We keep getting asked by hospitals, hotels, offices and shops for a machine that sweeps their hard floors on its own: dry dust, crumbs, paper, small litter, no water. I want us to build an autonomous floor sweeping robot for them, about 200 a year. Aim for a build cost around €7,000, with no more than €60,000 in tooling. It should do 2,500 m² an hour, run 10 hours on light sweeping (150 W average) and hold 10 litres or 10 kg of dirt. It mustn't blow dust about.

The buildings set the size. It has to get through a 900 mm opening, turn round in a 1.2 m corridor and park under an 850 mm worktop. Two people load it into a van, so 80 kg empty at most. Expect ramps up to 7 degrees, full or empty, and open stairs. It must stop within half a metre from full speed on the level, and the emergency stop has to follow ISO 13850.

Staff start jobs at the machine, empty it without tools, and sometimes push it out of the way, so give them something to hold about 1 m off the floor. It has to fit the charging dock we already have: two sprung contacts 340 mm above the floor (give or take 5), 60 mm apart, with an infrared beacon between them, for a 25.6 V pack. How you make it and who supplies it is up to you.

# The design

I start with the mass, because ramps, brakes and the van all depend on it. My tally by group, in kg, is 20 for frame and deck, 13 battery, 8 wheels, 5.5 roller unit, 3 side brushes, 3.5 hopper and fan, 2.5 lower shells and 12.5 head: 68. My own budget was 60. With 10 kg of dirt it is 78 kg, and on 7 degrees that pulls with 78 × 9.81 × sin 7° = 93 N.

**Turning in 1.2 m and still sweeping wide**

Output is width times speed. Two side brushes of 320 mm, 468 mm apart, sweep about 785 mm. At 1.1 m/s, with 100 mm of overlap between lanes, that is 0.685 × 1.1 × 3,600 = 2,700 m²/h.

The drive axle could sit at the tail, which leaves the middle free, or near the middle. The farthest point is a brush tip. With the axle near the middle it is 511 mm away, so the robot turns in 1.02 m. With the axle 250 mm further back it turns in 1.45 m, which fails. So I put two driven wheels near the middle of an oval body and one twin castor 298 mm ahead.

A full hopper behind the axle cuts the castor's load from about 17 to 10 kg, and someone leaning on a raised handle can tip the robot back. Two tail wheels on sprung arms, 3 mm off the floor, catch it. They must also yield: where a 7 degree ramp meets the floor under the axle, it stands 28 mm higher at the tail wheels, 226 mm back. They can rise 33 mm. Their springs give only 50 to 85 N each, though: with a full hopper, a lean of about 100 N on the bar beats them, and the hopper's floor lands at 8 degrees. So the arms must stop at under 30 mm of rise.

Each wheel needs 93 × 0.08 / 2 = 3.7 N m on the ramp. A hub motor gives 6 N m rated, which leaves 2.3 N m for rolling and brush drag. A geared motor on the axle line loses on room: there are 82 mm between frame and wheel, and even the small gear motor of the side brushes is 117 mm long. It would eat into the roller. Each axle lies in a milled 6061 block, and a C45 cap presses on its flat. The lead lies in an open channel, so a motor comes off with its plugs on.

**Getting litter into a bin that slides out**

The side brushes turn inward, and their inner tips reach 106 mm past the ends of a 360 mm roller between the wheels. A bin ahead of the roller would be a shorter throw, but castor and battery fill that space and the bin couldn't come out at the tail. So the roller throws overhead, through a steel tunnel, into a rear hopper. Litter enters under a slit rubber flap 15 mm above the floor.

The roller runs at 800 rpm from a 125 W, 3,000 rpm motor through a 16 to 60 tooth belt. It hangs on two milled arms tied by a cross shaft and rests on the floor by its weight; a slotted eye lets it float. The actuator only lifts. Even if all 5.5 kg hung at the roller's axis, it would need 54 × 126 / 97 = 70 N at the top of its travel, and it has 200 N. Each side brush has 2.7 N m, or about 17 N at the bristle tips. Whether that suits every floor needs a test.

The hopper is rotomoulded HDPE with 3 mm walls. One closed hollow takes in the rail grooves and the handle pocket, and its openings are routed afterwards. Folded sheet would need many seams to do the same. Below the inlet's lip it holds 356 × 226 × 146 mm, about 11.5 litres after the corners. It hangs on two acetal rails, and its roof falls 3 degrees so that the top seal lets go early on the way out. An 80 W fan draws air from it through a pleated filter, which a small eccentric motor shakes clean.

**Seeing out, and folding down**

A lidar on top would look over everything below about 750 mm, so I sink it into the nose of the deck and stand the head on four 67 mm posts. The cable duct to the head hides about 21 degrees at the right rear of its 270 degree view. Two depth cameras, ultrasonic sensors and bump mats cover what is low or close.

A fixed push bar at 1 m breaks the 850 mm limit, and a loose one gets lost. So screen, bar and arm are one handle that folds through 130 degrees. Folded, the tallest point of the robot is the stop button at 743 mm; raised, the bar is at 1,018 mm. Disc springs press the hinge with 3.8 kN: 2 × 3,800 × 0.2 × 0.012 m = 18 N m of friction, against an estimated 12.6 N m of handle weight. A 10 mm sprung bolt locks it. A pull of 100 N at the bar puts 100 × 469 / 28.5 = 1.6 kN on the bolt. The arm loads it about 11 mm beyond the 3 mm channel wall, and its second guide is 56 mm further back, so the wall carries about 2 kN, or 66 MPa of bearing pressure. The bolt itself bends to about 185 MPa at the wall, and to about 250 at the hole for its cross pin. Annealed 303 may yield at 190, so it must be cold-drawn bar.

**What 200 a year and €60,000 allow**

Injection moulds for the big shells would swallow the tooling money. The front shell and head front are vacuum formed in 3 mm ABS over male tools. The side, tail and head walls curve one way only, so they are cut flat and bent hot. Injection moulds go only to three smaller ABS pieces: screen bezel, hub cap and fan housing. Awkward small shapes such as the impeller, dock block and service flap are printed in PA12, with no tool.

The frame is laser-cut steel, folded and welded, with clinch nuts for most of the larger screws. Deck, head floor and lids are 5052 aluminium. Deck and head floor in steel would add about 10 kg and bring the robot to 78, right under the limit.

**Power, stopping and wiring**

A 25.6 V, 60 Ah pack holds 1,536 Wh, or 10.2 hours at 150 W. Stop button, missing hopper, isolator or flat pack all cut the supply of spring-applied brakes of 5 N m in each wheel. They give 2 × 5 / 0.08 = 125 N, against the 93 N of the ramp. On the level that is 1.6 m/s², so 1.1 m/s takes 0.38 m plus the relay's delay. The button latches, and a separate reset must be pressed before anything moves.

Dock and charge socket each have a fused diode, so neither is live from the other. The boards and the drivers of wheels and roller share one tray under the deck. The screen's cable runs inside the handle arm, with a loop for folding.

**Building and servicing it**

The frame is welded and coated first. Then come castor, skirts and roller unit, wheels and side brush drives, filter and fan, battery and tray, shells and hopper, deck and posts. The head is built on a bench and bolted on, then takes its handle and lids; side brushes go on last. With the hopper out, four thumb screws open the roller chamber while the robot stands on its wheels.

**Against the brief**

The model still lacks four things that this list calls for: the held brake release button with its own small battery, a yellow ground behind the stop button, a larger pack, and a second sensor that looks far ahead.

- 2,500 m²/h: not shown. Straight lanes give 2,700, which leaves about 1.5 s for the turn after a 20 m lane, so turns must be timed and the overlap cut to suit. Missed on floors that the head's depth camera can't read, where the limit under stairs leaves about 1,200; those need a second sensor that looks as far ahead.
- 10 hours at 150 W: met on paper with a new pack, 10.2, but missed once 3% of its capacity has gone. The pack must grow, unless ten hours from new will do, which I still have to ask. Whether light sweeping draws 150 W is to be measured. At 300 W it is about 5 hours.
- 10 litres: met, 11.5. 10 kg: to be tested on the rails.
- 900 mm opening, 1.2 m turn, 850 mm worktop: met, with about 785 mm, 1.02 m and 743 mm.
- 80 kg: met on the tally, 68, though over my own budget.
- 7 degree ramp: climbing and holding met by calculation. With a full hopper the castor carries very little on the climb, so steadiness there is to be tested. Stopping downhill from full speed on the brakes alone would take about 1.5 m, so the controller reads the slope from the computer's inertial sensor and holds the robot to 0.3 m/s on the way down. From that speed the brakes need 0.11 m plus delay. The sensor feels a ramp only as the robot tips onto it, so just past the top a stop can still take up to 1.5 m until the drive has slowed; how soon it does is to be tested, and ramps must be marked on its map so that it slows before them.
- Half a metre on the level: 0.38 m plus delay, to be tested.
- Stairs: to be tested. The front sensors see the floor only about 0.2 m ahead of the castor, so speed must drop near stairs. At 0.5 m/s the brakes need 0.08 m, which leaves 0.24 s for sensor, relay and brakes to act. From 1.1 m/s they need 0.38 m, so the controller holds the drive to 0.5 m/s unless the head's depth camera sees floor as far as 0.8 m ahead of the castor, which leaves 0.38 s for camera, computer, relay and brakes.
- ISO 13850: the circuit is laid out for it, but the red button sits on a grey lid and needs its yellow ground; to be assessed, along with the brake release that pushing by hand needs.
- Dust: to be tested, as is the pick-up of crumbs, paper and small litter.
- Start at the machine: met, with a 10.1 inch touch screen. Emptying without tools: met, one latch and a pull.
- Pushing by hand: bar height met, but missed with a flat pack, the isolator off, the hopper out or the stop button pressed, because the brakes then stay on. They must, so that a dead robot can't roll off a ramp, but before release the robot needs a button that frees them only while it is held, fed by a small battery of its own. On a 7 degree ramp whoever holds it then has up to 93 N to hold back. Still to be worked out are the button's place within reach of a hand on the bar, a way for the brakes' 22 W past the dead servo driver, and a circuit in which a jammed button can't keep the brakes off while the robot drives itself.
- Dock: met. The contact plates are 60 mm apart and cover 327 to 351 mm, with the beacon's receiver midway.
- €7,000 and €60,000: not costed; both need quotes before release. Formed shells, flat-cut panels, printed small parts and bought hub motors serve them.

One more trade-off: the side brushes don't float. Their bristles give, and as they wear someone lowers them in slots, by up to 20 mm.

design.py (build123d, millimetres) builds the pieces and their assembly, and ends with product, the parts list, where each made piece names the folder of its shop programs. Its other words: bodies: what moves as one, the first standing still; joins: how the copies of a body hold; joints: a tree, each at 0 in the pose drawn; stops: copies that meet at the end of a range; loops: pins that close a linkage; couples: gears, screws, belts and cables; rolls: how it runs on the floor; springs: their two ends; cables: drawn only; order: each copy with the way it comes from, and how far; show: about six seconds of the product at work; along: threaded on before the wire is fixed; carries: the load of its use; yearly: how many are made in a year; spec: the ratings, loads, sizes and flows of such a product; drives: what moves each axis; tools: tool points with their payload. Part 1 of 5:

FILE: design.py
"""Autonomous floor sweeper. The nose points to -y, the robot's left is +x, the origin lies on the floor under the drive axle."""

import functools
import math

from build123d import *


def spot(x, y, z, up=(0, 0, 1)):
    """The place of a screw or a hole: its head looks along up."""
    return Location(Plane((x, y, z), z_dir=up))


def pair(x, y, z, up=(0, 0, 1)):
    """A place on the left and its twin on the right."""
    return [spot(x, y, z, up), spot(-x, y, z, (-up[0], up[1], up[2]))]


def grid(centre, across, along):
    return [centre * Pos(i * across / 2, j * along / 2) for i in (1, -1) for j in ((1, -1) if along else (0,))]


def ring(centre, radius, count, start=0):
    return [centre * Rot(0, 0, start + k * 360 / count) * Pos(radius, 0) for k in range(count)]


def rim(centre_y, radius, angles, z):
    """Places on both sides of an upright round wall, each with its x pointing outward."""
    return [Pos(0, centre_y, z) * Rot(0, 0, a) * Pos(radius, 0) for angle in angles for a in (angle, 180 - angle)]


def polar(radius, angle, centre=(0, 0)):
    return centre[0] + radius * math.cos(math.radians(angle)), centre[1] + radius * math.sin(math.radians(angle))


def behind(screws, grip):
    """The places of the nuts that these screws reach through grip of sheet."""
    return [p * Pos(0, 0, -grip) * OVER for p in screws]


def swung(point, angle, pivot):
    """Where a point (y, z) of an arm lies when the arm has turned about its pivot."""
    dy, dz = point[0] - pivot[0], point[1] - pivot[1]
    return polar(math.hypot(dy, dz), math.degrees(math.atan2(dz, dy)) + angle, pivot)


def sideways(x, y, z):
    """A place on the left and its twin on the right, each with y up and z outward."""
    return [Location(Plane((s * x, y, z), (0, s, 0), (s, 0, 0))) for s in (1, -1)]


OUT, IN, AHEAD, BEHIND, UP, DOWN = (1, 0, 0), (-1, 0, 0), (0, -1, 0), (0, 1, 0), (0, 0, 1), (0, 0, -1)
OVER = Rot(180, 0, 0)
CLEAR = {3: 3.4, 4: 4.5, 5: 5.5, 6: 6.6, 8: 9, 10: 10.2}  # ISO 273 clearance holes, but a closer one for M10
PITCH = {3: 0.5, 4: 0.7, 5: 0.8, 6: 1, 8: 1.25, 10: 1.5, 22: 1}
TAPPING_PILOT = 2.7
CLINCH = {4: 5.4, 5: 6.4, 6: 8.7, 10: 14}  # holes of self-clinching nuts

# ---- lower body
WALL = 3  # all ABS shells and panels
BODY_R, NOSE_Y, TAIL_Y, SEAM_Y, SEAM_GAP = 298, -94, 52, -77, 0.8
SKIRT_Z, SHELL_TOP, DECK_T = 95, 427, 3
EDGE_BREAK = 0.4  # the open edges of the large plates are chamfered, and the small plates tumbled; neither is drawn
TRIM_GAP = 0.15  # a formed shell's trimmed rim stays this far under the plate that its bosses carry
DECK_Z = SHELL_TOP + DECK_T
CHIN_Y, CHIN_R, CHIN_LIP, CHIN_TOP = -403, 430, 111, 152
BULGE_Y, BULGE_TOP, BULGE_SLOPE, BULGE_SHOULDER, BULGE_EDGE = -345, 266, 34, 34, 8
BULGE_SIDE, BULGE_SIDE_Y = 293, -150
PAD_FACE, PAD_ANGLE, PAD_Z = 324, 40, 147
PAD_W, PAD_H, PAD_T, PAD_CORNER, PAD_BEVEL = 82, 86, 7, 11, 2.5
MAT_T, MAT_MARGIN, MAT_LEAD_D = 2, 3, 5  # each pad floats on a switch mat, which reports a bump
MATS = [p * Location(Plane.YZ) for p in rim(NOSE_Y, PAD_FACE, [-PAD_ANGLE], PAD_Z)]
PADS = [p * Pos(0, 0, MAT_T) for p in MATS]
PAD_SPAN, PAD_INSERT_D, PAD_INSERT_L = 60, 4, 4
PAD_INSERTS = [s * OVER for p in PADS for s in grid(p, PAD_SPAN, 0)]
PAD_SCREWS = [s for p in MATS for s in grid(p, PAD_SPAN, 0)]
MAT_LEADS = [p * Pos(0, PAD_H / 2 - 15) for p in MATS]
ARCH_R = 89
TAIL_ANGLE, TAIL_Z = 51, 265  # where the side panels hand over to the tail panel
PANEL_BOLT_Y, PANEL_BOLT_Z = 32, (200, 266)
SEAM_BOLT_Y, SEAM_BOLT_Z = -89, (199, 266, 332, 399)
NOSE_DRAFT, SEAM_PROUD = 1.1, 0.25  # the front shell's sides
SEAM_SCREWS = [p for z in SEAM_BOLT_Z for p in pair(BODY_R + SEAM_PROUD, SEAM_BOLT_Y, z, OUT)]
PANEL_SCREWS = [p for z in PANEL_BOLT_Z for y in (-PANEL_BOLT_Y, PANEL_BOLT_Y) for p in pair(BODY_R, y, z, OUT)]
BOSS_W, BOSS_H, BOSS_BACK, BOSS_FACE, RIM_IN = 16, 12, 8, 8.9, 12  # blocks bonded inside the shells
FRONT_BOSSES = rim(NOSE_Y, BODY_R - RIM_IN, (-45, -5), SHELL_TOP)
SIDE_BOSSES = rim(TAIL_Y, BODY_R - RIM_IN, (7, 35), SHELL_TOP)
TAIL_BOSSES = rim(TAIL_Y, BODY_R - RIM_IN, [66], SHELL_TOP)
DECK_SCREWS = [p * Pos(0, 0, DECK_T) for p in FRONT_BOSSES + SIDE_BOSSES + TAIL_BOSSES]

# ---- welded frame
FRAME_T, THIN_T, DUCT_T = 3, 2, 1.2
BAY_X = 183
SIDE_X = BAY_X + FRAME_T
FRAME_FRONT, FRAME_REAR, FRAME_LOW, NOSE_LOW, NOSE_HIGH = -312, 272, 32, 96, 368
LEDGE_X, LEDGE_FRONT, LEDGE_REAR = 270, -185, 155
NOSE_Z, NOSE_FRONT, NOSE_T = 100, -370, 4
NOSE_TOP = NOSE_Z + NOSE_T
NOSE_WINDOWS = [(0, -177, 230, 118), (148, -230, 42, 84), (-148, -230, 42, 84)]  # x, y, width, length
TUNNEL_Y, TUNNEL_LOW, TUNNEL_KNEE, TUNNEL_TOP, TUNNEL_REAR = -104, 60, 150, 188, 236  # its roof rises to the hopper's inlet
THROAT_Y, THROAT_LOW, THROAT_TOP, INLET_W, INLET_H, INLET_Z = 93, 46, 260, 300, 44, 210
TIE_Y, TIE_TOP = THROAT_Y - THIN_T, 62
THROAT_SCREWS = [p for z in (THROAT_LOW + 8, THROAT_TOP - 9.5) for p in pair(120, THROAT_Y, z, BEHIND)]
SHELF_Z = 321
SHELF_TOP = SHELF_Z + THIN_T
SIDE_WINDOWS = [(-230, 256, 134, 152), (180, 268, 136, 80), (128, 372, 40, 56), (-120, 326, 60, 72), (30, 388, 60, 36), (-62, 388, 56, 36), (-150, 388, 24, 36),
                (-122, 212, 56, 76), (155, 112, 70, 36), (224, 119, 48, 28), (175, 178, 76, 30), (58, 328, 48, 36), (-264, 140, 34, 44)]  # y, z, length, height
TAIL_FEET = [Pos(0, 0, SHELF_TOP + BOSS_H - SHELL_TOP) * p for p in TAIL_BOSSES]
TAIL_SCREWS = [p * Pos(0, 0, -BOSS_H - THIN_T) * OVER for p in TAIL_FEET]
BRACKET_Y, BRACKET_Z, BRACKET_LEG_Z, BRACKET_FOOT = (-102.5, 60), (186, 411), 261, 28
BRACKET_SCREWS = [p for y in (BRACKET_Y[0] - 18, BRACKET_Y[1] + 18) for z in (270, 392) for p in pair(SIDE_X + FRAME_T, y, z, OUT)]

# ---- drive wheels and castor
WHEEL_R, WHEEL_W, DRUM_R, AXLE_D, AXLE_FLAT, AXLE_L = 80, 44, 67, 16, 7, 26
HUB_X, DRUM_GAP = 264, 4
HUBS = sideways(HUB_X, 0, WHEEL_R)
HUB_CAP_R, HUB_CAP_T, HUB_CAP_CIRCLE, HUB_CAP_SEAT = 68, 9, 58, 2.5
HUB_CAP_HOLES = ring(Pos(0, 0, DRUM_GAP + WHEEL_W), HUB_CAP_CIRCLE, 3, 68)
HUB_CAP_SCREWS = [h * p * Pos(0, 0, HUB_CAP_SEAT) for h in HUBS for p in HUB_CAP_HOLES]
CARRIER_T, CARRIER_X, CARRIER_Z, CARRIER_Y, CARRIER_FOOT = 4, 237, 129, (-154, 66), 32
CARRIER_H, CARRIER_NOSE_H = 142, 64
CARRIER_HOLES = [(CARRIER_Y[0] - 20, 18), (CARRIER_Y[1] + 18, 54)]  # y, and half their spacing in z
CARRIER_SCREWS = [p for y, h in CARRIER_HOLES for z in (-h, h) for p in pair(SIDE_X + CARRIER_T, y, CARRIER_Z + z, OUT)]
BLOCK_W, BLOCK_TOP, BLOCK_T, BLOCK_THREAD = 58, 72, HUB_X - CARRIER_X, 18  # axle block
LEAD_WAY, LEAD_DEPTH, LEAD_D = 8, 18, 7  # the motor's lead is laid, with its plugs on, into an open channel of the block
BLOCK_HOLES = grid(Pos(0, CARRIER_Z - WHEEL_R, -BLOCK_T) * OVER, 44, 28)
BLOCK_SCREWS = [h * p * Pos(0, 0, CARRIER_T) for h in HUBS for p in BLOCK_HOLES]
CAP_T, CAP_W, CAP_L, CAP_GAP, CAP_SPAN = 12, 25, 44, 0.4, 28
CAP_HOLES = [spot(x, -AXLE_FLAT - CAP_T, -BLOCK_T / 2, AHEAD) for x in (CAP_SPAN / 2, -CAP_SPAN / 2)]
CAP_SCREWS = [h * p for h in HUBS for p in CAP_HOLES]
CASTOR_Y, CASTOR_TURN, CASTOR_R, CASTOR_TRAIL, CASTOR_W, CASTOR_CORE = -298, 58, 37.5, 28, 44, 28
CASTOR = Pos(0, CASTOR_Y, NOSE_Z)
CASTOR_FORK = CASTOR * Rot(0, 0, CASTOR_TURN)
CASTOR_AXLE = CASTOR_FORK * Pos(-CASTOR_TRAIL, 0, CASTOR_R - NOSE_Z) * Rot(90, 0, 0)
CASTOR_PLATE, CASTOR_T, CASTOR_HOLES = (77, 67), 2.5, (61.5, 51.5)  # top plate of a 75 mm apparatus castor
CASTOR_BOLTS = [p * OVER for p in grid(CASTOR * Pos(0, 0, -CASTOR_T), *CASTOR_HOLES)]
CASTOR_NUTS = grid(CASTOR * Pos(0, 0, NOSE_T), *CASTOR_HOLES)
# The tail wheels hang on sprung arms, 3 mm above the floor. They steady the robot with 50 to 85 N each, and give way to a ramp of 8 degrees
TAIL_PIVOT, TAIL_WHEEL, TAIL_LUG, TAIL_ANCHOR, TAIL_TRAVEL, TAIL_WHEEL_R = (124, 62), (226, 28), (134, 150), (226, 150), (0, 18), 25
STUB_D, STUB_L, TAIL_ARM_T, TAIL_BUSH_D, TAIL_PIN_D, TAIL_PIN_L, TAIL_NECK_D = 12, 13, 8, 10, 8, 40, 6
TAIL_ARM_X = BAY_X + STUB_L + 1
TAIL_SPRING_X, TAIL_SPRING_D, TAIL_SPRING_WIRE = BAY_X + TAIL_PIN_L - 5.5, 16, 1.8
TAIL_HOOKS = [(d + TAIL_SPRING_WIRE) / 2 for d in (TAIL_NECK_D, TAIL_PIN_D)]  # from the spring's ends to the pins in its hooks
TAIL_SPRING_L = TAIL_ANCHOR[0] - TAIL_LUG[0] + sum(TAIL_HOOKS)
STUBS = pair(BAY_X, *TAIL_PIVOT, OUT) + pair(BAY_X, *TAIL_ANCHOR, OUT)
TAIL_PIVOTS, TAIL_ANCHORS = (pair(BAY_X + STUB_L, *point, OUT) for point in (TAIL_PIVOT, TAIL_ANCHOR))
TAIL_WHEELS, TAIL_PINS = pair(TAIL_ARM_X + TAIL_ARM_T, *TAIL_WHEEL, OUT), pair(BAY_X, *TAIL_LUG, OUT)
TAIL_SPRINGS = pair(TAIL_SPRING_X, TAIL_LUG[0] - TAIL_HOOKS[0], TAIL_LUG[1], BEHIND)

# ---- side brushes
BRUSH_X, BRUSH_Y, BRUSH_Z, BRUSH_NOD, BRUSH_LEAN = 234, -262, 104, 3, 1
BRUSH_R, BRUSH_DROP, TUFTS = 160, 96, 120  # the bristles are drawn as the floor bends them up; free, they hang 5 mm lower, so that a third of their rim sweeps
BRUSH_SLOT_L, BRUSH_SLOT_RISE = 30, 8  # the slots lower a brush by 20 mm as it wears
BRUSH_MOUNTS = [Pos(s * BRUSH_X, BRUSH_Y, BRUSH_Z) * Rot(BRUSH_NOD, 0, 0) * Rot(0, 0, 90 - 90 * s) for s in (1, -1)]
BRUSHES = [p * Rot(0, BRUSH_LEAN, 0) for p in BRUSH_MOUNTS]
GEAR_D, GEAR_L, GEAR_CAN, GEAR_BOSS, GEAR_CIRCLE, GEAR_SHAFT, GEAR_FLAT, GEAR_REACH = 42, 50, 67, 25, 16, 8, 3, 22  # 42 mm planetary gear motor
GEAR_HOLES = ring(Pos(), GEAR_CIRCLE, 4, 45)
GEAR_SCREWS = [b * p * Pos(0, 0, -FRAME_T) * OVER for b in BRUSHES for p in GEAR_HOLES]
BRUSH_SLOTS = [spot(SIDE_X + FRAME_T - BRUSH_X, y, 34, OUT) for y in (30, -30)]
BRUSH_BRACKET_SCREWS = [m * p for m in BRUSH_MOUNTS for p in BRUSH_SLOTS]
HUB_TOP, HUB_NECK_D, HUB_FLANGE_D, HUB_FLANGE, HUB_SEAT, HUB_PILOT_D, HUB_END, HUB_SET_Z = -6, 22, 54, -17, -24, 16, -32, -11.5
CUP_D, CUP_BORE, CUP_RIM, CUP_FLOOR, BRUSH_SEAT, BRUSH_LOW = 84, 76, -13, -28, -32, -38  # the cup stays 5 mm behind the corner pad
BRUSH_HOLES = ring(Pos(0, 0, BRUSH_SEAT) * OVER, 19, 3, 60)
BRUSH_SCREWS = [b * p for b in BRUSHES for p in BRUSH_HOLES]
HUB_SET_SCREWS = [b * spot(GEAR_FLAT + 8, 0, HUB_SET_Z, OUT) for b in BRUSHES]

# ---- roller, its arms, belt and lift
ROLLER, ROLLER_R, ROLLER_L, ROLLER_CORE = (-10, 80), 80, 360, 25
PIVOT, LIFT = (-125, 140), (-9, 14)  # below 0 the bristles press on the floor: 3 mm when new, and 14 more take up their wear
FLOAT, EYE_BUSH_D = 18, 12  # the actuator only lifts: its eye's bush slides in a slot, so that the roller rests on the floor by its weight, about 30 N, and rides over bumps
ARM_X, ARM_T, ARM_STEP, SHIM_T = 188.5, 13, 7, 1  # shims of 0.5 to 1.5, chosen for each welded frame, leave the arms 0.5 mm of play
ARM_OUT = ARM_X + ARM_T
ARM_PIVOT_R, ARM_ROLLER_R, ARM_MOTOR_R, ARM_LUG_R, ARM_WINDOW = 18, 22.5, 42, 14, ((-42, 158), 50)
SHAFT_D, JOURNAL_D, BEARING_D, BEARING_W, BEARING_LIP = 20, 15, 35, 11, 28  # bearings 6202
BEARING_SEAT, JOURNAL_SEAT, PULLEY_SEAT = BEARING_D - 0.02, JOURNAL_D + 0.01, JOURNAL_D - 0.02  # N7, m5, f7
CROSS_D, CROSS_END_D, CROSS_PIN, BUSH_D = 16, 14, 6, 18
CROSS_PIN_SEAT = CROSS_PIN - 0.03  # the pin is tight in the arm
BELT_PITCH, BELT_W, BELT_TEETH, BIG_TEETH, SMALL_TEETH, BELT_C = 5, 15, 113, 60, 16, 184.16  # HTD 5M
PULLEY_X, PULLEY_FACE, PULLEY_HUB, PULLEY_FLANGE = ARM_OUT + 1, 17, 6, 1.5
PULLEY_L = PULLEY_FACE + 2 * PULLEY_FLANGE + PULLEY_HUB
KEY_W, KEY_L, KEY_SINK = 5, 20, 3  # DIN 6885 A 5 x 5
KEY_X = PULLEY_X + PULLEY_L / 2
MOTOR = (ROLLER[0], ROLLER[1] + BELT_C)
MOTOR_D, MOTOR_L, MOTOR_BOSS, MOTOR_SPAN, MOTOR_SHAFT, TENSION = 57, 95, 38.1, 47.14, 8, 4  # NEMA 23 face
MOTOR_AT = Pos(ARM_X + ARM_STEP, *MOTOR) * Location(Plane.YZ)
MOTOR_SCREWS = grid(MOTOR_AT * Pos(0, 0, ARM_T - ARM_STEP), MOTOR_SPAN, MOTOR_SPAN)
GUARD_AT, GUARD_T, GUARD_H, GUARD_GAP, GUARD_FOOT = Pos(ARM_OUT, *ROLLER) * Location(Plane.YZ), 2, 30, 3.5, 16
GUARD_RIM = [Vector(s * x, y) for s in (1, -1) for x, y in [(22, -54), (54, -22), (54, 22), (24, BELT_C + 18)][::s]]
GUARD_EDGES = [(Plane((a + b) / 2, (b - a).cross(Vector(UP)), a - b), (b - a).length) for a, b in zip(GUARD_RIM, GUARD_RIM[1:] + GUARD_RIM[:1])]  # x points outward
GUARD_FRONT = GUARD_EDGES[4][0]
GUARD_HOLES = [Location(GUARD_FRONT) * spot(9.5, GUARD_T, z, BEHIND) for z in (-70, 14)]
GUARD_SCREWS = [GUARD_AT * p for p in GUARD_HOLES]
ROLLER_AT = Pos(0, *ROLLER) * Location(Plane.YZ)
PIVOT_AT = Pos(0, *PIVOT) * Location(Plane.YZ)
ROLLER_BOLT_X, ROLLER_SEAT = (-120, 0, 120), 17
ROLLER_SCREWS = [spot(x, ROLLER[0], ROLLER[1] - ROLLER_SEAT, DOWN) for x in ROLLER_BOLT_X]
ROLLER_BEARINGS = pair(ARM_X, *ROLLER, OUT)
BUSHES = pair(SIDE_X, *PIVOT, OUT)
CROSS_PINS, CROSS_PIN_L = pair(ARM_X + ARM_T / 2, PIVOT[0] - ARM_PIVOT_R, PIVOT[1], AHEAD), 30
LUG, ANCHOR, LIFT_X, ROD_EYE, CASE_EYE = (-15, 165), (-15, 325), -ARM_OUT - 10, 19, 28
LUG_SCREW, ANCHOR_SCREW = spot(-ARM_OUT, *LUG, IN), spot(-SIDE_X, *ANCHOR, IN)
SPACER_D, SPACER_BORE, SPACER_L = 16, 8.2, -LIFT_X - CASE_EYE / 2 - SIDE_X - 0.5
ACTUATOR_AT = Location(Plane((LIFT_X, *ANCHOR), OUT, DOWN))
RUBBER_T, STRIP_W, SKIRT_LOW, SKIRT_BOLT_Z = 3, 16, 2, 38
FLAP_T, FLAP_LOW, FLAP_BOLT_Z = 1, 15, 68  # litter passes under the front flap, or bends its thin fingers aside
CROSS_BOLT_X, SIDE_BOLTS = (-150, -50, 50, 150), (-78, -50, 50, 78)
SIDE_SKIRT_Y, SIDE_SKIRT_L, ARM_NOTCH = -7, 192, 74
FLAP_SCREWS = [spot(x, TUNNEL_Y + DUCT_T, FLAP_BOLT_Z, BEHIND) for x in CROSS_BOLT_X]
LIP_SCREWS = [spot(x, TIE_Y, SKIRT_BOLT_Z, BEHIND) for x in CROSS_BOLT_X]
SKIRT_SCREWS = [p for y in SIDE_BOLTS for p in pair(SIDE_X + RUBBER_T + THIN_T, SIDE_SKIRT_Y + y, SKIRT_BOLT_Z, OUT)]

# ---- hopper, filter, shaker and fan
HOPPER_X, HOPPER_Y, HOPPER_R, HOPPER_LOW, HOPPER_TOP, HOPPER_EDGE, HOPPER_WALL = 181, 99, 298, 39, 262, 10, 3
HOPPER_REAR = TAIL_Y + HOPPER_R
HOPPER_KNEE, HOPPER_RISE = 272, 9  # behind its knee the floor rises clear of a ramp
ROOF_Y, ROOF_FALL = 265, 3  # ahead of here the roof falls, so that it leaves its seal in the first 40 mm of the way out
RAIL_X, RAIL_Y, RAIL_Z = 171, (TIE_Y + 0.2, 262), (199, 219)  # the hopper hangs on two rails in blind grooves: it goes in one way only, and cannot tip
GROOVE_X, GROOVE_PLAY, GROOVE_END = 165, 2, 268
RAIL_SCREWS = [p for y in (110, 180, 250) for p in pair(SIDE_X, y, sum(RAIL_Z) / 2, OUT)]
GRIP_Z, GRIP_SIZE, GRIP_DEPTH = 205, (150, 64), 36
BOW_AT, BOW_SPAN, BOW_D, BOW_H = Location(Plane((0, HOPPER_REAR - GRIP_DEPTH, GRIP_Z), OUT, BEHIND)), 112, 10, 35
BOW_SCREWS = behind(grid(BOW_AT, BOW_SPAN, 0), HOPPER_WALL)
FILTER_Y, FILTER_SIZE, FILTER_H, FILTER_WINDOW = 175, (280, 130), 40, (250, 100)
SEAL_GAP, SEAL_T = 4, 6  # the foam is drawn free, and is squeezed by a third
D_SEAL_W, D_SEAL_H, D_SEAL_GAP = 9, 8, 6  # hollow sponge strip, drawn free: 2 mm of squeeze take 35 N on each seal
ROOF = Pos(0, ROOF_Y, HOPPER_TOP) * Rot(ROOF_FALL, 0, 0)
COLLAR_FACE = ROOF * Pos(0, FILTER_Y - ROOF_Y, D_SEAL_GAP) * OVER
RETAINER_Z, RETAINER_L, RETAINER_RIM, PILLAR_L, PILLAR_SPAN = 269, 340, 18, 50, (320, 108)
FILTER_Z = RETAINER_Z + THIN_T + SEAL_GAP
SHAKER_Z = FILTER_Z + FILTER_H
PILLARS, PILLAR_SCREWS = (grid(Pos(0, FILTER_Y, z), *PILLAR_SPAN) for z in (SHELF_Z, SHELF_TOP))
RETAINER_SCREWS = [p * OVER for p in grid(Pos(0, FILTER_Y, RETAINER_Z), *PILLAR_SPAN)]
SHAKER_X, SHAKER_RISE, SHAKER_D, SHAKER_L, SHAKER_SHAFT, SHAKER_SPAN = -60, 18, 28, 40, 4, 17
SHAKER_AT = Pos(SHAKER_X, FILTER_Y, SHAKER_Z + SHAKER_RISE) * Location(Plane.YZ)
SHAKER_SCREWS = grid(SHAKER_AT * Pos(0, 0, THIN_T), SHAKER_SPAN, 0)
HANGER_SPAN = 316
HANGERS = [p * OVER for p in grid(Pos(0, FILTER_Y, SHELF_Z), HANGER_SPAN, 0)]  # the shaker stays on these when the filter is out
WEIGHT_D, WEIGHT_L, WEIGHT_OFF, WEIGHT_GAP = 18, 10, 4, 5
HOOD_SIZE, HOOD_FLANGE, HOOD_H, HOOD_T, HOOD_SLOPE = (262, 112), (300, 162), 32, 2.5, 6
HOOD_SCREWS = [Pos(x, FILTER_Y + y, SHELF_TOP + HOOD_T) for x in (-110, 110) for y in (-73, 73)]
HOOD_PORT, HOOD_PORT_D = Pos(-102, FILTER_Y + 25, SHELF_TOP + HOOD_H), 12
CROWN_EXTRA = 0.1  # the formed sheet stays this much thicker on the hood's crown
FAN_AT = Pos(0, FILTER_Y, SHELF_TOP + HOOD_H + CROWN_EXTRA)
FAN_EYE, IMPELLER_R, BLADES, VOLUTE_R, VOLUTE_OFF, VOLUTE_H, VOLUTE_T, OUTLET_X, OUTLET_L = 64, 60, 9, 74, (4, -8), 34, 2.5, (36, 78), 157
OUTLET_DRAFT, OUTLET_FINS = 0.06, 3
VOLUTE_FILLET, TONGUE_R, ROOT_R = 1.5, 4.5, 0.8  # the housing's floor and tongue from inside, and the roots of its lugs and fins
FAN_FEET, FAN_LUGS = ([polar(VOLUTE_R + 5, a, VOLUTE_OFF) for a in angles] for angles in ((0, 180), (110, 205, 270, 335)))
FAN_LUGS += [(OUTLET_X[1] + 5, 120)]
FAN_EARS = [FAN_AT * Pos(x, y, -HOOD_T - CROWN_EXTRA) * OVER for x, y in FAN_FEET]
FAN_PLATE_SCREWS = [FAN_AT * Pos(x, y, VOLUTE_H + THIN_T) for x, y in FAN_LUGS]
FAN_MOTOR_AT = FAN_AT * Pos(0, 0, VOLUTE_H + THIN_T)
FAN_MOTOR_D, FAN_MOTOR_H, FAN_SHAFT, FAN_CIRCLE = 60, 30, 6, 20
FAN_MOTOR_SCREWS = ring(FAN_MOTOR_AT * Pos(0, 0, -THIN_T) * OVER, FAN_CIRCLE, 4, 45)
IMPELLER_LOW, IMPELLER_HIGH, IMPELLER_SET_Z, IMPELLER_HUB = 3.5, 25, 29, 22
INSERT_AT, INSERT_D, INSERT_L = spot(IMPELLER_HUB / 2 - 0.3, 0, IMPELLER_SET_Z, OUT), 5, 6
POISE_R, POISE_D, POISE_T = 52, 10, 1.5  # a pad opposite the insert and the set screw balances them
BRIDGE_Z, BRIDGE_Y, BRIDGE_TAB, BRIDGE_TOP = 266, 253, 50, 302
LATCH_STAND = 4
LATCH_AT = Location(Plane((0, HOPPER_REAR - LATCH_STAND, 280), IN, BEHIND))
LATCH_W, LATCH_T, LATCH_TONGUE, LATCH_PIVOT_D = 26, 4, 40, 10
REED_Y, REED_L = 322, 38  # the hopper's magnet closes this switch of the stop circuit
REED_AT, KEEPER_SCREW = Pos(0, REED_Y, BRIDGE_Z + FRAME_T), Pos(0, REED_Y, HOPPER_TOP)
KEEPER_D, KEEPER_BORE, KEEPER_H = 15, 3.2, 5  # a ring magnet with no steel cup, so that its field reaches the switch
DOCK_Z, DOCK_Y, DOCK_SIZE, CONTACT_SIZE, CONTACT_X, CONTACT_SPAN = 339, (338, 356), (112, 28), (44, 24), 30, 26
CONTACTS = [Location(Plane((x, DOCK_Y[1], DOCK_Z), OUT, BEHIND)) for x in (CONTACT_X, -CONTACT_X)]
CONTACT_SCREWS = [p for c in CONTACTS for p in grid(c * Pos(0, 0, FRAME_T), CONTACT_SPAN, 0)]
CONTACT_SLEEVE_D, CONTACT_WASHER_T, BEACON_D = 6, 0.5, 10  # brass sleeves carry the screws' load and the current through the block
CONTACT_WASHERS = behind(CONTACT_SCREWS, FRAME_T + DOCK_Y[1] - DOCK_Y[0])
CONTACT_NUTS = [p * Pos(0, 0, CONTACT_WASHER_T) for p in CONTACT_WASHERS]
BEACON_AT = spot(0, DOCK_Y[1], DOCK_Z, BEHIND)
VENT_Z, VENT_ANGLES = 381, [74 + 2 * k for k in range(17)]
LAMP_SIZE, LAMP_HOLE = (26, 58), 12
LAMPS = [p * Location(Plane.YZ) for p in rim(TAIL_Y, BODY_R, [33], 368)]
REAR_SONARS = [p * Location(Plane.YZ) for p in rim(TAIL_Y, BODY_R, [58], 366)]

# ---- battery and electronics under the deck
BATTERY_Y, BATTERY_SIZE, BATTERY_SKID, BATTERY_FEET = -230, (300, 170, 215), 15, (270, 120)
BATTERY_AT = Pos(0, BATTERY_Y, NOSE_TOP)
BATTERY_SCREWS = behind(grid(BATTERY_AT, *BATTERY_FEET), NOSE_T)
BATTERY_PLUGS = {"load": (100, 36), "charge": (50, 26), "data": (-60, 14)}  # x, width
TRAY_Z, TRAY_Y, TRAY_RISE, TRAY_EDGE = 341, (-296, 44), 22, -174  # its right edge lies on brackets, with slots for the welded frame's width
TRAY_BOLT_Y, TRAY_SLOT_X = (-281, -165, 20), -165
TRAY_SCREWS = [p for y in TRAY_BOLT_Y for p in pair(SIDE_X, y, TRAY_Z + 13, OUT)]
TRAY_SLOTS = [Pos(TRAY_SLOT_X, y, TRAY_Z) for y in TRAY_BOLT_Y]
TRAY_PORTS = [(100, -128), (-100, -128), (0, 10), (156, -215), (-156, -250)]
PORT_D = 25
BOARD_SIZE, BOARD_CORNER, BOARD_T, BOARD_RISE = (130, 90), 3, 1.6, 7
BOARD_HOLES = [(x, y) for x in (-60, 0, 60) for y in (-40, 40)]
CONTROL_AT, POWER_AT = Pos(-72, -236, TRAY_Z + BOARD_RISE), Pos(72, -236, TRAY_Z + BOARD_RISE)
STANDOFFS, BOARD_SCREWS = ([b * Pos(x, y, z) for b in (CONTROL_AT, POWER_AT) for x, y in BOARD_HOLES] for z in (-BOARD_RISE - FRAME_T, BOARD_T))
POWER_PLUGS = {"battery": (44, 29), "contactor": (31.6, 6), "wheels": (-46, 30), "roller": (-25, 30), "fan": (-8, 30), "brushes": (9, 30), "head": (-26.5, -27.6), "lidar": (-44.5, -27.2),
               "stop": (-9, -11), "coil": (8, -9), "logic": (38, -10), "brakes": (-58.5, -8), "hopper": (-58.5, -22), "hub": (-37, -27.2)}
CONTROL_PLUGS = {"logic": (-53, 0), "rail": (46, 31), "right brush": (-52, 31), "shaker": (-30, 31), "lift": (-3.5, 31), "left brush": (18, 31), "servo": (57, -1), "head": (57, -16),
                 "sonar 1": (-51, -31), "sonar 2": (-38, -31), "cliff 1": (-25, -31), "cliff 2": (-12, -31), "roller": (7, -31), "fan": (20, -31), "right lamp": (34, -31), "left lamp": (45, -31)}
EAR_T, EAR = 2, 7  # mounting ears of the cased units
SERVO_AT, SERVO_SIZE = Pos(0, -88, TRAY_Z), (126, 97, 31)
DRIVER_AT, DRIVER_SIZE = Pos(-95, 5, TRAY_Z), (80, 56, 28)
CONTACTOR_AT, CONTACTOR_SIZE = Pos(128, -22, TRAY_Z), (44, 40, 48)
FUSE_AT, FUSE_SIZE = Pos(128, -78, TRAY_Z), (44, 24, 26)
DIODES = [Pos(128, y, TRAY_Z) for y in (-166, 22)]  # one for the socket, one for the dock
IO_AT, IO_SIZE = Pos(-128, -70, TRAY_Z), (60, 50, 22)
IO_SOCKETS = [Pos(x, y, IO_SIZE[2]) for y in (-16, 0, 16) for x in range(-24, 25, 12)]


def ears(at, size):
    """The screws of a cased unit: four on a large one, two on a small one."""
    return grid(at * Pos(0, 0, EAR_T), size[0] + 2 * EAR, size[1] - 24 if size[1] > 70 else 0)


UNIT_SCREWS = ears(SERVO_AT, SERVO_SIZE) + ears(DRIVER_AT, DRIVER_SIZE) + ears(CONTACTOR_AT, CONTACTOR_SIZE) + ears(IO_AT, IO_SIZE) + [p for at in [FUSE_AT, *DIODES] for p in ears(at, FUSE_SIZE)]

# ---- sensors in the nose, service flap
CAMERA_SIZE, CAMERA_SPAN, LENSES = (90, 25, 22), 45, ((-23, 11), (2, 7), (10, 4), (26, 11))  # depth camera with two M3 holes; lenses: x, diameter
CHIN_WINDOW, HEAD_WINDOW, WINDOW_T = (102, 29), (104, 20), 6
CHIN_CAMERA = Location(Plane((0, -368, 133), OUT, AHEAD))  # the middle of its back
CHIN_PANE = Location(Plane((0, -392, 133), OUT, AHEAD))
CHIN_CAMERA_SCREWS = grid(CHIN_CAMERA * Pos(0, 0, -FRAME_T) * OVER, CAMERA_SPAN, 0)
CAMERA_BRACKET_SCREWS = grid(Pos(0, CHIN_CAMERA.position.Y + 16, NOSE_TOP + FRAME_T), CAMERA_SPAN, 0)
SONAR_Z, SONAR_SPAN, SONAR_D, SONAR_FACE, SONAR_BEZEL = 366, 28, 22, 17, (31, 62)
SONAR_AT = Location(Plane((0, NOSE_Y - BODY_R, SONAR_Z), OUT, AHEAD))
SONARS = [SONAR_AT * Pos(0, y) for y in (SONAR_SPAN / 2, -SONAR_SPAN / 2)]
# Six cliff sensors look at the floor 210 mm ahead of the castor, and outside, ahead of and behind each tyre
CLIFF_SPAN, CLIFF_FOOT, NOSE_FOLD, SIDE_FOLD = 26, 16, (60, 20), (45, 26)  # each bracket's angle, and the sensor's distance from its bend
NOSE_CLIFF_FEET = [Location(Plane((x, NOSE_FRONT + CLIFF_FOOT, NOSE_Z), IN, DOWN)) for x in (88, -88)]
SIDE_CLIFF_FEET = sideways(CARRIER_X, -97, 103) + sideways(SIDE_X, 222, 103)
NOSE_CLIFF, SIDE_CLIFF = (Pos(0, 0, THIN_T / 2) * Rot(angle, 0, 0) * Pos(0, reach, -THIN_T / 2) * OVER for angle, reach in (NOSE_FOLD, SIDE_FOLD))
CLIFFS = [p * NOSE_CLIFF for p in NOSE_CLIFF_FEET] + [p * SIDE_CLIFF for p in SIDE_CLIFF_FEET]
CLIFF_FOOT_HOLES = grid(Pos(0, 6.5 - CLIFF_FOOT, THIN_T), CLIFF_SPAN, 0)
CLIFF_FOOT_SCREWS = [foot * p for foot in NOSE_CLIFF_FEET + SIDE_CLIFF_FEET for p in CLIFF_FOOT_HOLES]
CARRIER_TAPS = [spot(CARRIER_X, p.position.Y, s * (CARRIER_Z - p.position.Z), OUT) for p in CLIFF_FOOT_SCREWS[4:6] for s in (1, -1)]
CLIFF_SCREWS = behind([p for c in CLIFFS for p in grid(c, CLIFF_SPAN, 0)], THIN_T)
LIDAR_Y, LIDAR_Z, LIDAR_W, LIDAR_BASE, LIDAR_H, LIDAR_WELL, LIDAR_SPAN = -300, 398, 56, 50, 71, 88, 40
LIDAR_AT = Pos(0, LIDAR_Y, LIDAR_Z)
LIDAR_SCREWS = [p * OVER for p in grid(LIDAR_AT * Pos(0, 0, -THIN_T), LIDAR_SPAN, LIDAR_SPAN)]
CRADLE_AT, CRADLE_SIZE, LIDAR_SEAL_T = Pos(0, LIDAR_Y + 8, DECK_Z), (132, 120), 1
CRADLE_SCREWS = grid(CRADLE_AT, CRADLE_SIZE[0] - 20, CRADLE_SIZE[1] - 20)
SADDLE_SCREWS = [Pos(10, -222, DECK_Z), Pos(-19, -193, DECK_Z)]
DOOR_Y, DOOR_Z, DOOR_SIZE, DOOR_OPENING, DOOR_GAP = -5, 327, (118, 73), (98, 60), 0.3
DOOR_AT = Location(Plane((BODY_R, DOOR_Y, DOOR_Z), BEHIND, OUT))
DOOR_AXIS, DOOR_NECK, DOOR_NECK_X, DOOR_OPEN = (47, -9), (21, 28), 42.5, 80  # concealed hinge: up and out from the flap's middle
WELL_SIZE, WELL_DEPTH, WELL_T, WELL_RISE = (104, 92), 43, 2.5, 12
DOOR_PINS = [DOOR_AT * spot(s * WELL_SIZE[0] / 2, *DOOR_AXIS, (-s, 0, 0)) for s in (1, -1)]
ISOLATOR_AT, SOCKET_AT = DOOR_AT * Pos(-20, 12, WELL_T - WELL_DEPTH), DOOR_AT * Pos(25, 2, WELL_T - WELL_DEPTH)
ISOLATOR_SIZE, ISOLATOR_COLLAR, ISOLATOR_STUD, ISOLATOR_HOLES = (48, 48, 32), (31, 9), 12, [Pos(17, 17), Pos(-17, -17)]
ISOLATOR_SCREWS = [ISOLATOR_AT * p for p in ISOLATOR_HOLES]
FINGER_AT, FINGER_D = DOOR_AT * Pos(36, -DOOR_SIZE[1] / 2), 24  # a fingertip hooks under the flap's rear corner
MAGNET_Y = -23

# ---- posts and head
POST_H = 67
POST_D, POST_FLANGE_D, POST_FLANGE_T, POST_CIRCLE, POST_THREAD = 22, 42, 3, 16.5, 18
POSTS = [Pos(s * x, y, DECK_Z) for x, y in ((248, -148), (232, 122)) for s in (1, -1)]
POST_HOLES = ring(Pos(0, 0, POST_FLANGE_T), POST_CIRCLE, 3, 90)
POST_SCREWS = [post * p for post in POSTS for p in POST_HOLES]
FLOOR_Z, FLOOR_T = DECK_Z + POST_H, 3
FLOOR_TOP = FLOOR_Z + FLOOR_T
HEAD_BOLTS = [p * Pos(0, 0, FLOOR_TOP - DECK_Z) for p in POSTS]
DUCT_AT, DUCT_SIZE, DUCT_PORT_D = Pos(-160, -188, DECK_Z), (80, 50), 35
DUCT_H = POST_H - THIN_T - 1
DUCT_PORTS = [DUCT_AT * Pos(12, 0, z - DECK_Z) for z in (DECK_Z, FLOOR_TOP)]
DUCT_SCREWS = grid(DUCT_AT * Pos(0, 0, THIN_T), 98, 0)
HEAD_R, HEAD_TAIL_Y, STEP_Y, STEP_Z, LID_Z, LID_T, RISER_RUN = 274, 72, -111, 647, 705, 2, 23.5
HEAD_TOP, WALL_TOP = STEP_Z - LID_T, LID_Z - LID_T
BROW = [(485, HEAD_R - 2, 268, 2.4), (513, HEAD_R, 294, 2.7), (HEAD_TOP, HEAD_R, 256, 2.2)]  # head front: z, half width, reach ahead of the step, fullness
BROW_DRAFT, BROW_EDGE, BROW_RISE, TRIM = 0.025, 12, 0.08, 24
BROW_TILT = math.degrees(math.atan2(BROW[1][2] - BROW[0][2], BROW[1][0] - BROW[0][0]))
HEAD_PANE = Pos(0, STEP_Y - BROW[0][2], BROW[0][0]) * Rot(90 + BROW_TILT, 0, 0) * Pos(0, 17, -WINDOW_T + 0.5)
HEAD_CAMERA = HEAD_PANE * Pos(0, 0, -CAMERA_SIZE[2] - 1.5)
HEAD_CAMERA_SCREWS = grid(HEAD_CAMERA * Pos(0, 0, -FLOOR_T) * OVER, CAMERA_SPAN, 0)
LID_BOSSES = [Pos(s * (HEAD_R - WALL - BOSS_FACE), -62, WALL_TOP) * Rot(0, 0, 90 - 90 * s) for s in (1, -1)] + rim(HEAD_TAIL_Y, HEAD_R - RIM_IN, (26, 66), WALL_TOP)
FLOOR_BOSSES = [Pos(0, 0, FLOOR_TOP + BOSS_H - WALL_TOP) * p for p in LID_BOSSES]
FLOOR_SCREWS = [p * Pos(0, 0, -BOSS_H - FLOOR_T) * OVER for p in FLOOR_BOSSES]
LAP_SIZE, LAPS = (24, 100), [Location(Plane((s * (HEAD_R - WALL - 0.38), STEP_Y, 572), (0, -s, 0), (-s, 0, 0))) * Rot(0, -1.4 * s, 0) for s in (1, -1)]
CHANNEL_X, CHANNEL_Z, CHANNEL_REAR, CHANNEL_FLANGE = 54, 646, 287, 90
RIB_W, RIB_FLANGE, RIB_WEB, RIB_Y = 490, 30, 18, (-78, 150)  # two trusses lead the handle's load to the posts
RIBS = [Pos(0, RIB_Y[0], FLOOR_TOP), Pos(0, RIB_Y[1], FLOOR_TOP) * Rot(0, 0, 180)]
RIB_H = CHANNEL_Z - FRAME_T - FLOOR_TOP
RIB_FEET, RIB_HEADS = grid(Pos(0, 0, -FLOOR_T) * OVER, RIB_W - 40, 0), grid(Pos(0, 0, RIB_H + FRAME_T), 72, 0)
RIB_SCREWS = [r * p for r in RIBS for p in RIB_FEET]
CHANNEL_SCREWS = [r * p for r in RIBS for p in RIB_HEADS]
CHANNEL_LID_SCREWS = [p for y in (159, 276) for p in pair(76, y, LID_Z)]
LID_SCREWS = [p * Pos(0, 0, LID_T) for p in LID_BOSSES] + CHANNEL_LID_SCREWS
STOP_AT, SELECTOR_AT, RESET_AT = Pos(-190, -5, LID_Z), Pos(-203, -62, LID_Z), Pos(-160, -62, LID_Z)
BUTTON_D, BUTTON_HOLE, BUTTON_DEPTH, STOP_TRAVEL = 22, 22.3, 42, 4  # IEC 60947 22 mm panel hole
STOP_COLLAR, SELECTOR_COLLAR, RESET_COLLAR, SOCKET_COLLAR = (28, 12), (26, 10), (28, 3), (29, 9)
COMPUTER_AT, COMPUTER_SIZE = Pos(0, 60, FLOOR_TOP), (160, 126, 56)
RADIO_AT, RADIO_SIZE = Pos(175, 20, FLOOR_TOP), (70, 60, 24)
HEAD_UNIT_SCREWS = ears(COMPUTER_AT, COMPUTER_SIZE) + ears(RADIO_AT, RADIO_SIZE)
SPEAKER_AT, SPEAKER_W, SPEAKER_SPAN = Pos(130, -220, FLOOR_TOP), 52, 42
SPEAKER_SCREWS = grid(SPEAKER_AT * Pos(0, 0, EAR_T), SPEAKER_SPAN, SPEAKER_SPAN)
STEP_VENTS, STEP_VENT_SIZE = [p for y in (-222, -250, -278) for p in pair(96, y, HEAD_TOP)], (72, 4)

# ---- folding handle with the screen
HINGE, FOLD = (215, 676), 130
TUBE_W, TUBE_H, TUBE_T, TUBE_Y = 100, 40, 2, (-234, 231)
BAR, BAR_D, BAR_T, BAR_L, GRIP_D, GRIP_X, END_T = (-253, 701), 28, 3, 516, 35, 60, 6
HINGE_BUSH_D, HINGE_COLLAR_D, HINGE_COLLAR_T, WELD_CHAMFER = 16, 34, 3.96, 1.4
SLEEVE_D, SLEEVE_T, SLEEVE_HOLE, SLEEVE_SEAT_L, SLEEVE_SEATS = 25, 5, 25.25, 10, [Pos(0, 0, TUBE_W / 2), OVER * Pos(0, 0, TUBE_W / 2)]
PLUG_D, PLUG_L, SPIGOT_D, SPIGOT_L = BAR_D - 2 * BAR_T - 0.2, 12, HINGE_BUSH_D + 0.09, 8
BAR_ENDS, END_SEAT = pair(BAR_L / 2, *BAR, OUT), 3
BAR_END_SCREWS = [p * Pos(0, 0, END_SEAT) for p in BAR_ENDS]
HINGE_BUSHES, WASHER_T = pair(TUBE_W / 2, *HINGE, OUT), 2
HINGE_NUT, HINGE_WASHER = pair(CHANNEL_X + FRAME_T, *HINGE, OUT)
DISC_D, DISC_BORE, DISC_T, DISC_FREE = 20, 10.2, 1.1, 1.55
DISC_FITTED = DISC_FREE - 0.28  # three packs of three disc springs press with 3.8 kN over 0.84 mm: 18 N m of friction brake the handle's 12.6
PACK_H = 2 * DISC_T + DISC_FITTED
DISCS = [HINGE_WASHER * Pos(0, 0, WASHER_T + n * PACK_H) * (Pos(0, 0, PACK_H) * OVER if n % 2 else Pos()) * Pos(0, 0, k * DISC_T) for n in range(3) for k in range(3)[:: (-1) ** n]]
HINGE_BOLT = HINGE_WASHER * Pos(0, 0, WASHER_T + 3 * PACK_H)
# A sprung bolt snaps into the raised arm, and is pulled by a knob on the right of the head
LOCK_SEAT, LOCK_SLEEVE_D, LOCK_D, LOCK_L, LOCK_TIP, LOCK_STROKE, LOCK_PIN_X, LOCK_TAB_X = (188, 685), 16, 10, 186, 38, 14, 68, 110
LOCK = swung(LOCK_SEAT, -FOLD, HINGE)
LOCK_AT, LOCK_GUIDES = spot(-LOCK_TIP, *LOCK, IN), [spot(-x - FRAME_T, *LOCK, IN) for x in (CHANNEL_X, LOCK_TAB_X)]
LOCK_PIN_D, LOCK_SPRING_D, LOCK_SPRING_WIRE = 3, 12.6, 1
LOCK_PIN_AT, LOCK_SPRING_AT = Pos(-LOCK_PIN_X, LOCK[0], LOCK[1] - 6.5), spot(-LOCK_PIN_X - LOCK_PIN_D / 2, *LOCK, IN)
LOCK_SPRING_L = LOCK_TAB_X - LOCK_PIN_X - LOCK_PIN_D / 2
HINGE_PORT, LOCK_PORT = (rim(HEAD_TAIL_Y, HEAD_R, [math.degrees(math.asin((y - HEAD_TAIL_Y) / (HEAD_R - WALL / 2)))], z)[1] * Location(Plane.YZ) for y, z in (HINGE, LOCK))
HINGE_PORT_D, LOCK_PORT_D = 30, 16
TUBE_PORT_Y, TUBE_PORT_D = 176, 20
TUBE_PORT, CHANNEL_PORT = spot(0, TUBE_PORT_Y, HINGE[1] - TUBE_H / 2, DOWN), Pos(0, TUBE_PORT_Y + 8, CHANNEL_Z)
STOP_BAR_D, STOP_BAR_L = 12, 2 * CHANNEL_X - 0.1
STOP_BAR = polar(TUBE_H / 2 + STOP_BAR_D / 2, 90 - FOLD, polar(38, 180 - FOLD, HINGE))
STOP_BAR_SCREWS = pair(CHANNEL_X + FRAME_T, *STOP_BAR, OUT)
BUFFERS = [Pos(x, RIB_Y[0] - 20, CHANNEL_Z) for x in (22, -22)]
SCREEN_LEAN, BEZEL_SIZE, BEZEL_T, BEZEL_CORNER, BEZEL_EDGE, GLASS_SIZE = 8, (322, 190), 36, 16, 6, (232, 150)
SCREEN = Pos(0, -362, 633) * Rot(90 - SCREEN_LEAN, 0, 0)
BEZEL_BACK, DISPLAY_SIZE, VESA, VESA_DROP = (321, 189), (248, 164), 75, 26
BEZEL_POSTS, SCREEN_PORT_Y = [(x, y) for x in (142, -142) for y in (36, -70)], 50
BEZEL_SCREWS = [SCREEN * Pos(x, y, -BEZEL_T) * OVER for x, y in BEZEL_POSTS]
VESA_HOLES = grid(Pos(0, -VESA_DROP), VESA, VESA)
DISPLAY_SCREWS = [SCREEN * p * Pos(0, 0, -BEZEL_T) * OVER for p in VESA_HOLES]
POCKET_W, POCKET_Z, POCKET_DEPTH, POCKET_EDGE = 328, 533, 54, 7


def brow_point(row, turn, inset=0.0):
    """A point of the head front's outline, from its left end (0) over the middle (90) to its right end (180)."""
    z, half, reach, full = row
    c, s = math.cos(math.radians(turn)), abs(math.sin(math.radians(turn)))
    r = (abs(c) ** full + s**full) ** (-1 / full)
    ahead = (reach - inset) * r * s
    return Vector((half - inset - BROW_DRAFT * ahead) * r * c, STEP_Y - ahead, z)

def step_boss(turn, glue=0.32):
    """The place of a boss under the step plate, square to the head front's wall, and the wall's lean there."""
    top, low = brow_point(BROW[2], turn), brow_point(BROW[1], turn)
    along = brow_point(BROW[2], turn + 1) - brow_point(BROW[2], turn - 1)
    out = Vector(-along.Y, along.X).normalized()
    return Location(Plane(top - out * (RIM_IN + glue), out, UP)), math.degrees(math.atan2((low - top).dot(out), top.Z - low.Z))


STEP_BOSSES = [step_boss(t, 0.18)[0] for t in (4, 176)]
BROW_BOSSES, BROW_LEAN = [step_boss(t)[0] for t in (41, 139)], round(step_boss(41)[1])
STEP_SCREWS = [p * Pos(0, 0, LID_T) for p in STEP_BOSSES + BROW_BOSSES]

LIFT_STROKE = [round(math.dist(ANCHOR, LUG) - math.dist(ANCHOR, swung(LUG, angle, PIVOT)), 1) for angle in LIFT]

# ======== features that many pieces share

CUT, KEEP, STAND = Mode.SUBTRACT, Mode.INTERSECT, (Align.CENTER, Align.CENTER, Align.MIN)


def block(x, y, z, mode=Mode.ADD):
    """A box between two values on each axis."""
    with Locations((min(x), min(y), min(z))):
        Box(abs(x[1] - x[0]), abs(y[1] - y[0]), abs(z[1] - z[0]), align=Align.MIN, mode=mode)


def rod(d, z0, z1, mode=Mode.ADD):
    with Locations((0, 0, min(z0, z1))):
        Cylinder(d / 2, abs(z1 - z0), align=STAND, mode=mode)


def tapered(d0, d1, z0, z1, mode=Mode.ADD):
    """A boss or a cored hole with draft, from its lower end to its upper."""
    with Locations((0, 0, z0)):
        Cone(d0 / 2, d1 / 2, z1 - z0, align=STAND, mode=mode)


def holes(places, d, depth=12, above=1):
    with Locations(*places):
        rod(d, -depth, above, CUT)


def countersinks(places, m):
    """Seats of ISO 10642 screws."""
    holes(places, CLEAR[m])
    with Locations(*places):
        Cone(0, 1.12 * m, 1.12 * m, align=(Align.CENTER, Align.CENTER, Align.MAX), mode=CUT)


def folded(plane, corners, t):
    """The section of a sheet that is folded at the corners of its middle line, with an inside radius of one thickness."""
    with BuildSketch(plane) as section:
        with BuildLine():
            FilletPolyline(*corners, radius=1.5 * t)
        trace(line_width=t)
    return section.sketch


def outline(plane, corners, radius=0):
    with BuildSketch(plane) as shape:
        Polygon(*corners, align=None)
        if radius:
            fillet(shape.vertices(), radius)
    return shape.sketch


def rounded(plane, size, radius):
    with BuildSketch(plane) as shape:
        if radius < min(size) / 2:
            RectangleRounded(*size, radius)
        else:
            SlotOverall(max(size), min(size), rotation=0 if size[0] > size[1] else 90)
    return shape.sketch


def oval(z, radius, front_y, rear_y):
    """The plan of body and head: two half circles with straight sides."""
    with BuildSketch(Plane.XY.offset(z)) as plan:
        with Locations((0, (front_y + rear_y) / 2)):
            SlotCenterToCenter(rear_y - front_y, 2 * radius, rotation=90)
    return plan.sketch


def belted(circles):
    """The outline, across x, that a band takes round some circles ((y, z), radius), which are listed anticlockwise."""
    touch = []
    for (a, ra), (b, rb) in zip(circles, circles[1:] + circles[:1]):
        way = math.degrees(math.atan2(b[1] - a[1], b[0] - a[0]) - math.acos((ra - rb) / math.dist(a, b)))
        touch += [polar(ra, way, a), polar(rb, way, b)]
    with BuildSketch(Plane.YZ) as shape:
        Polygon(*touch, align=None)
        for centre, radius in circles:
            with Locations(centre):
                Circle(radius)
    return shape.sketch


def swept(point, pivot, angles, width):
    """The slot, across x, in which a pin of a swinging arm runs."""
    with BuildSketch(Plane.YZ) as slot:
        SlotArc(Edge.make_three_point_arc(*(swung(point, angle, pivot) for angle in (angles[0], sum(angles) / 2, angles[1]))), width)
    return slot.sketch


def turned(profile, mode=Mode.ADD):
    """A body of revolution about z from (radius, z) corners."""
    revolve(outline(Plane.XZ, profile), Axis.Z, mode=mode)


def both_sides(left):
    return left + [(-x, y) for x, y in reversed(left)]


def trimmed(origin, normal, inset=0.0):
    """Cuts away what lies beyond a plane, which is moved inward by inset."""
    normal = Vector(normal).normalized()
    split(bisect_by=Plane(Vector(origin) - normal * inset, z_dir=normal), keep=Keep.BOTTOM)


# ======== skin of the lower body


@functools.cache
def front_body(inset, low, high, back):
    """The solid that the front shell encloses (inset 0) or is drawn over (inset WALL): round nose, chin and two bulges."""
    face = Vector(*polar(1, -PAD_ANGLE))
    brink = Vector(0, NOSE_Y, 0) + face * PAD_FACE
    roof = lambda r: (r, BULGE_TOP - (r - BODY_R) * math.tan(math.radians(BULGE_SLOPE)) - inset / math.cos(math.radians(BULGE_SLOPE)))
    with BuildPart() as bulge:
        revolve(outline(Plane.XZ, [(BODY_R - 40, low), (BODY_R + 60, low), roof(BODY_R + 60), roof(BODY_R - 40)]).moved(Pos(0, NOSE_Y)), Axis((0, NOSE_Y, 0), DOWN), 80)
        trimmed((0, BULGE_Y, 0), AHEAD, inset)
        fillet(bulge.faces().sort_by(Axis.Y)[0].edges().sort_by(Axis.Z)[-1], BULGE_SHOULDER - inset)
        trimmed(brink, face, inset)
        trimmed((BULGE_SIDE, BULGE_SIDE_Y, 0), (1, -0.04, 0), inset)
        flats = [f for f in bulge.faces().filter_by(GeomType.PLANE) if f.normal_at().X > 0.7]
        fillet({e for f in flats for e in f.edges() if e.center().Z > low + 1 and e.center().Y < NOSE_Y - 1}, BULGE_EDGE - inset)
    with BuildPart() as chin:
        centre, past = CHIN_Y + CHIN_R, 1.2  # the slope runs on into the nose
        lip = CHIN_LIP - inset * 0.15
        with BuildSketch(Plane.XY.offset(lip)) as foot:
            with Locations((0, centre)):
                Circle(CHIN_R - inset)
        with BuildSketch(Plane.XY.offset(lip + past * (CHIN_TOP - CHIN_LIP) - inset * 0.5)):
            with Locations((0, centre + past * (NOSE_Y - centre))):
                Circle(CHIN_R + past * (BODY_R - CHIN_R) - inset)
        loft(ruled=True)
        extrude(foot.sketch, amount=low - lip)
        trimmed((0, BULGE_Y + 25, 0), BEHIND)
        trimmed(brink, face, inset)
        trimmed((-brink.X, brink.Y, 0), (-face.X, face.Y, 0), inset)
    with BuildPart() as body:
        x, y = polar(BODY_R - inset, -NOSE_DRAFT, (0, NOSE_Y))
        rear = x + (back - y) * math.tan(math.radians(NOSE_DRAFT))
        with BuildSketch(Plane.XY.offset(low)):
            with BuildLine():
                Polyline((x, y), (rear, back), (-rear, back), (-x, y))
                ThreePointArc((-x, y), (0, NOSE_Y - BODY_R + inset), (x, y))
            make_face()
        extrude(amount=high - low, dir=UP)
        add([chin.part, bulge.part, bulge.part.mirror(Plane.YZ)])
    return body.part


def make_front_shell():
    with BuildPart() as shell:
        add(front_body(0, SKIRT_Z, SHELL_TOP - TRIM_GAP, SEAM_Y))
        add(front_body(WALL, SKIRT_Z - TRIM, SHELL_TOP + TRIM, SEAM_Y + 5), mode=CUT)
        holes(pair(BODY_R, 0, WHEEL_R, OUT), 2 * ARCH_R)
        extrude(rounded(Plane(CHIN_PANE), [s + 0.4 for s in CHIN_WINDOW], 99), amount=14, both=True, mode=CUT)
        holes(SONARS, SONAR_D + 1)
        holes(SEAM_SCREWS, 6.5)  # wide, so that the shell can grow with heat
        holes(PAD_SCREWS, CLEAR[4], WALL + 1)
        holes(MAT_LEADS, MAT_LEAD_D, WALL + 1)
    return shell.part


def rear_wall(low):
    """The band of sheet that runs round the rear of the body."""
    extrude(oval(low, BODY_R, NOSE_Y, TAIL_Y) - oval(low, BODY_R - WALL, NOSE_Y, TAIL_Y), amount=SHELL_TOP - low)
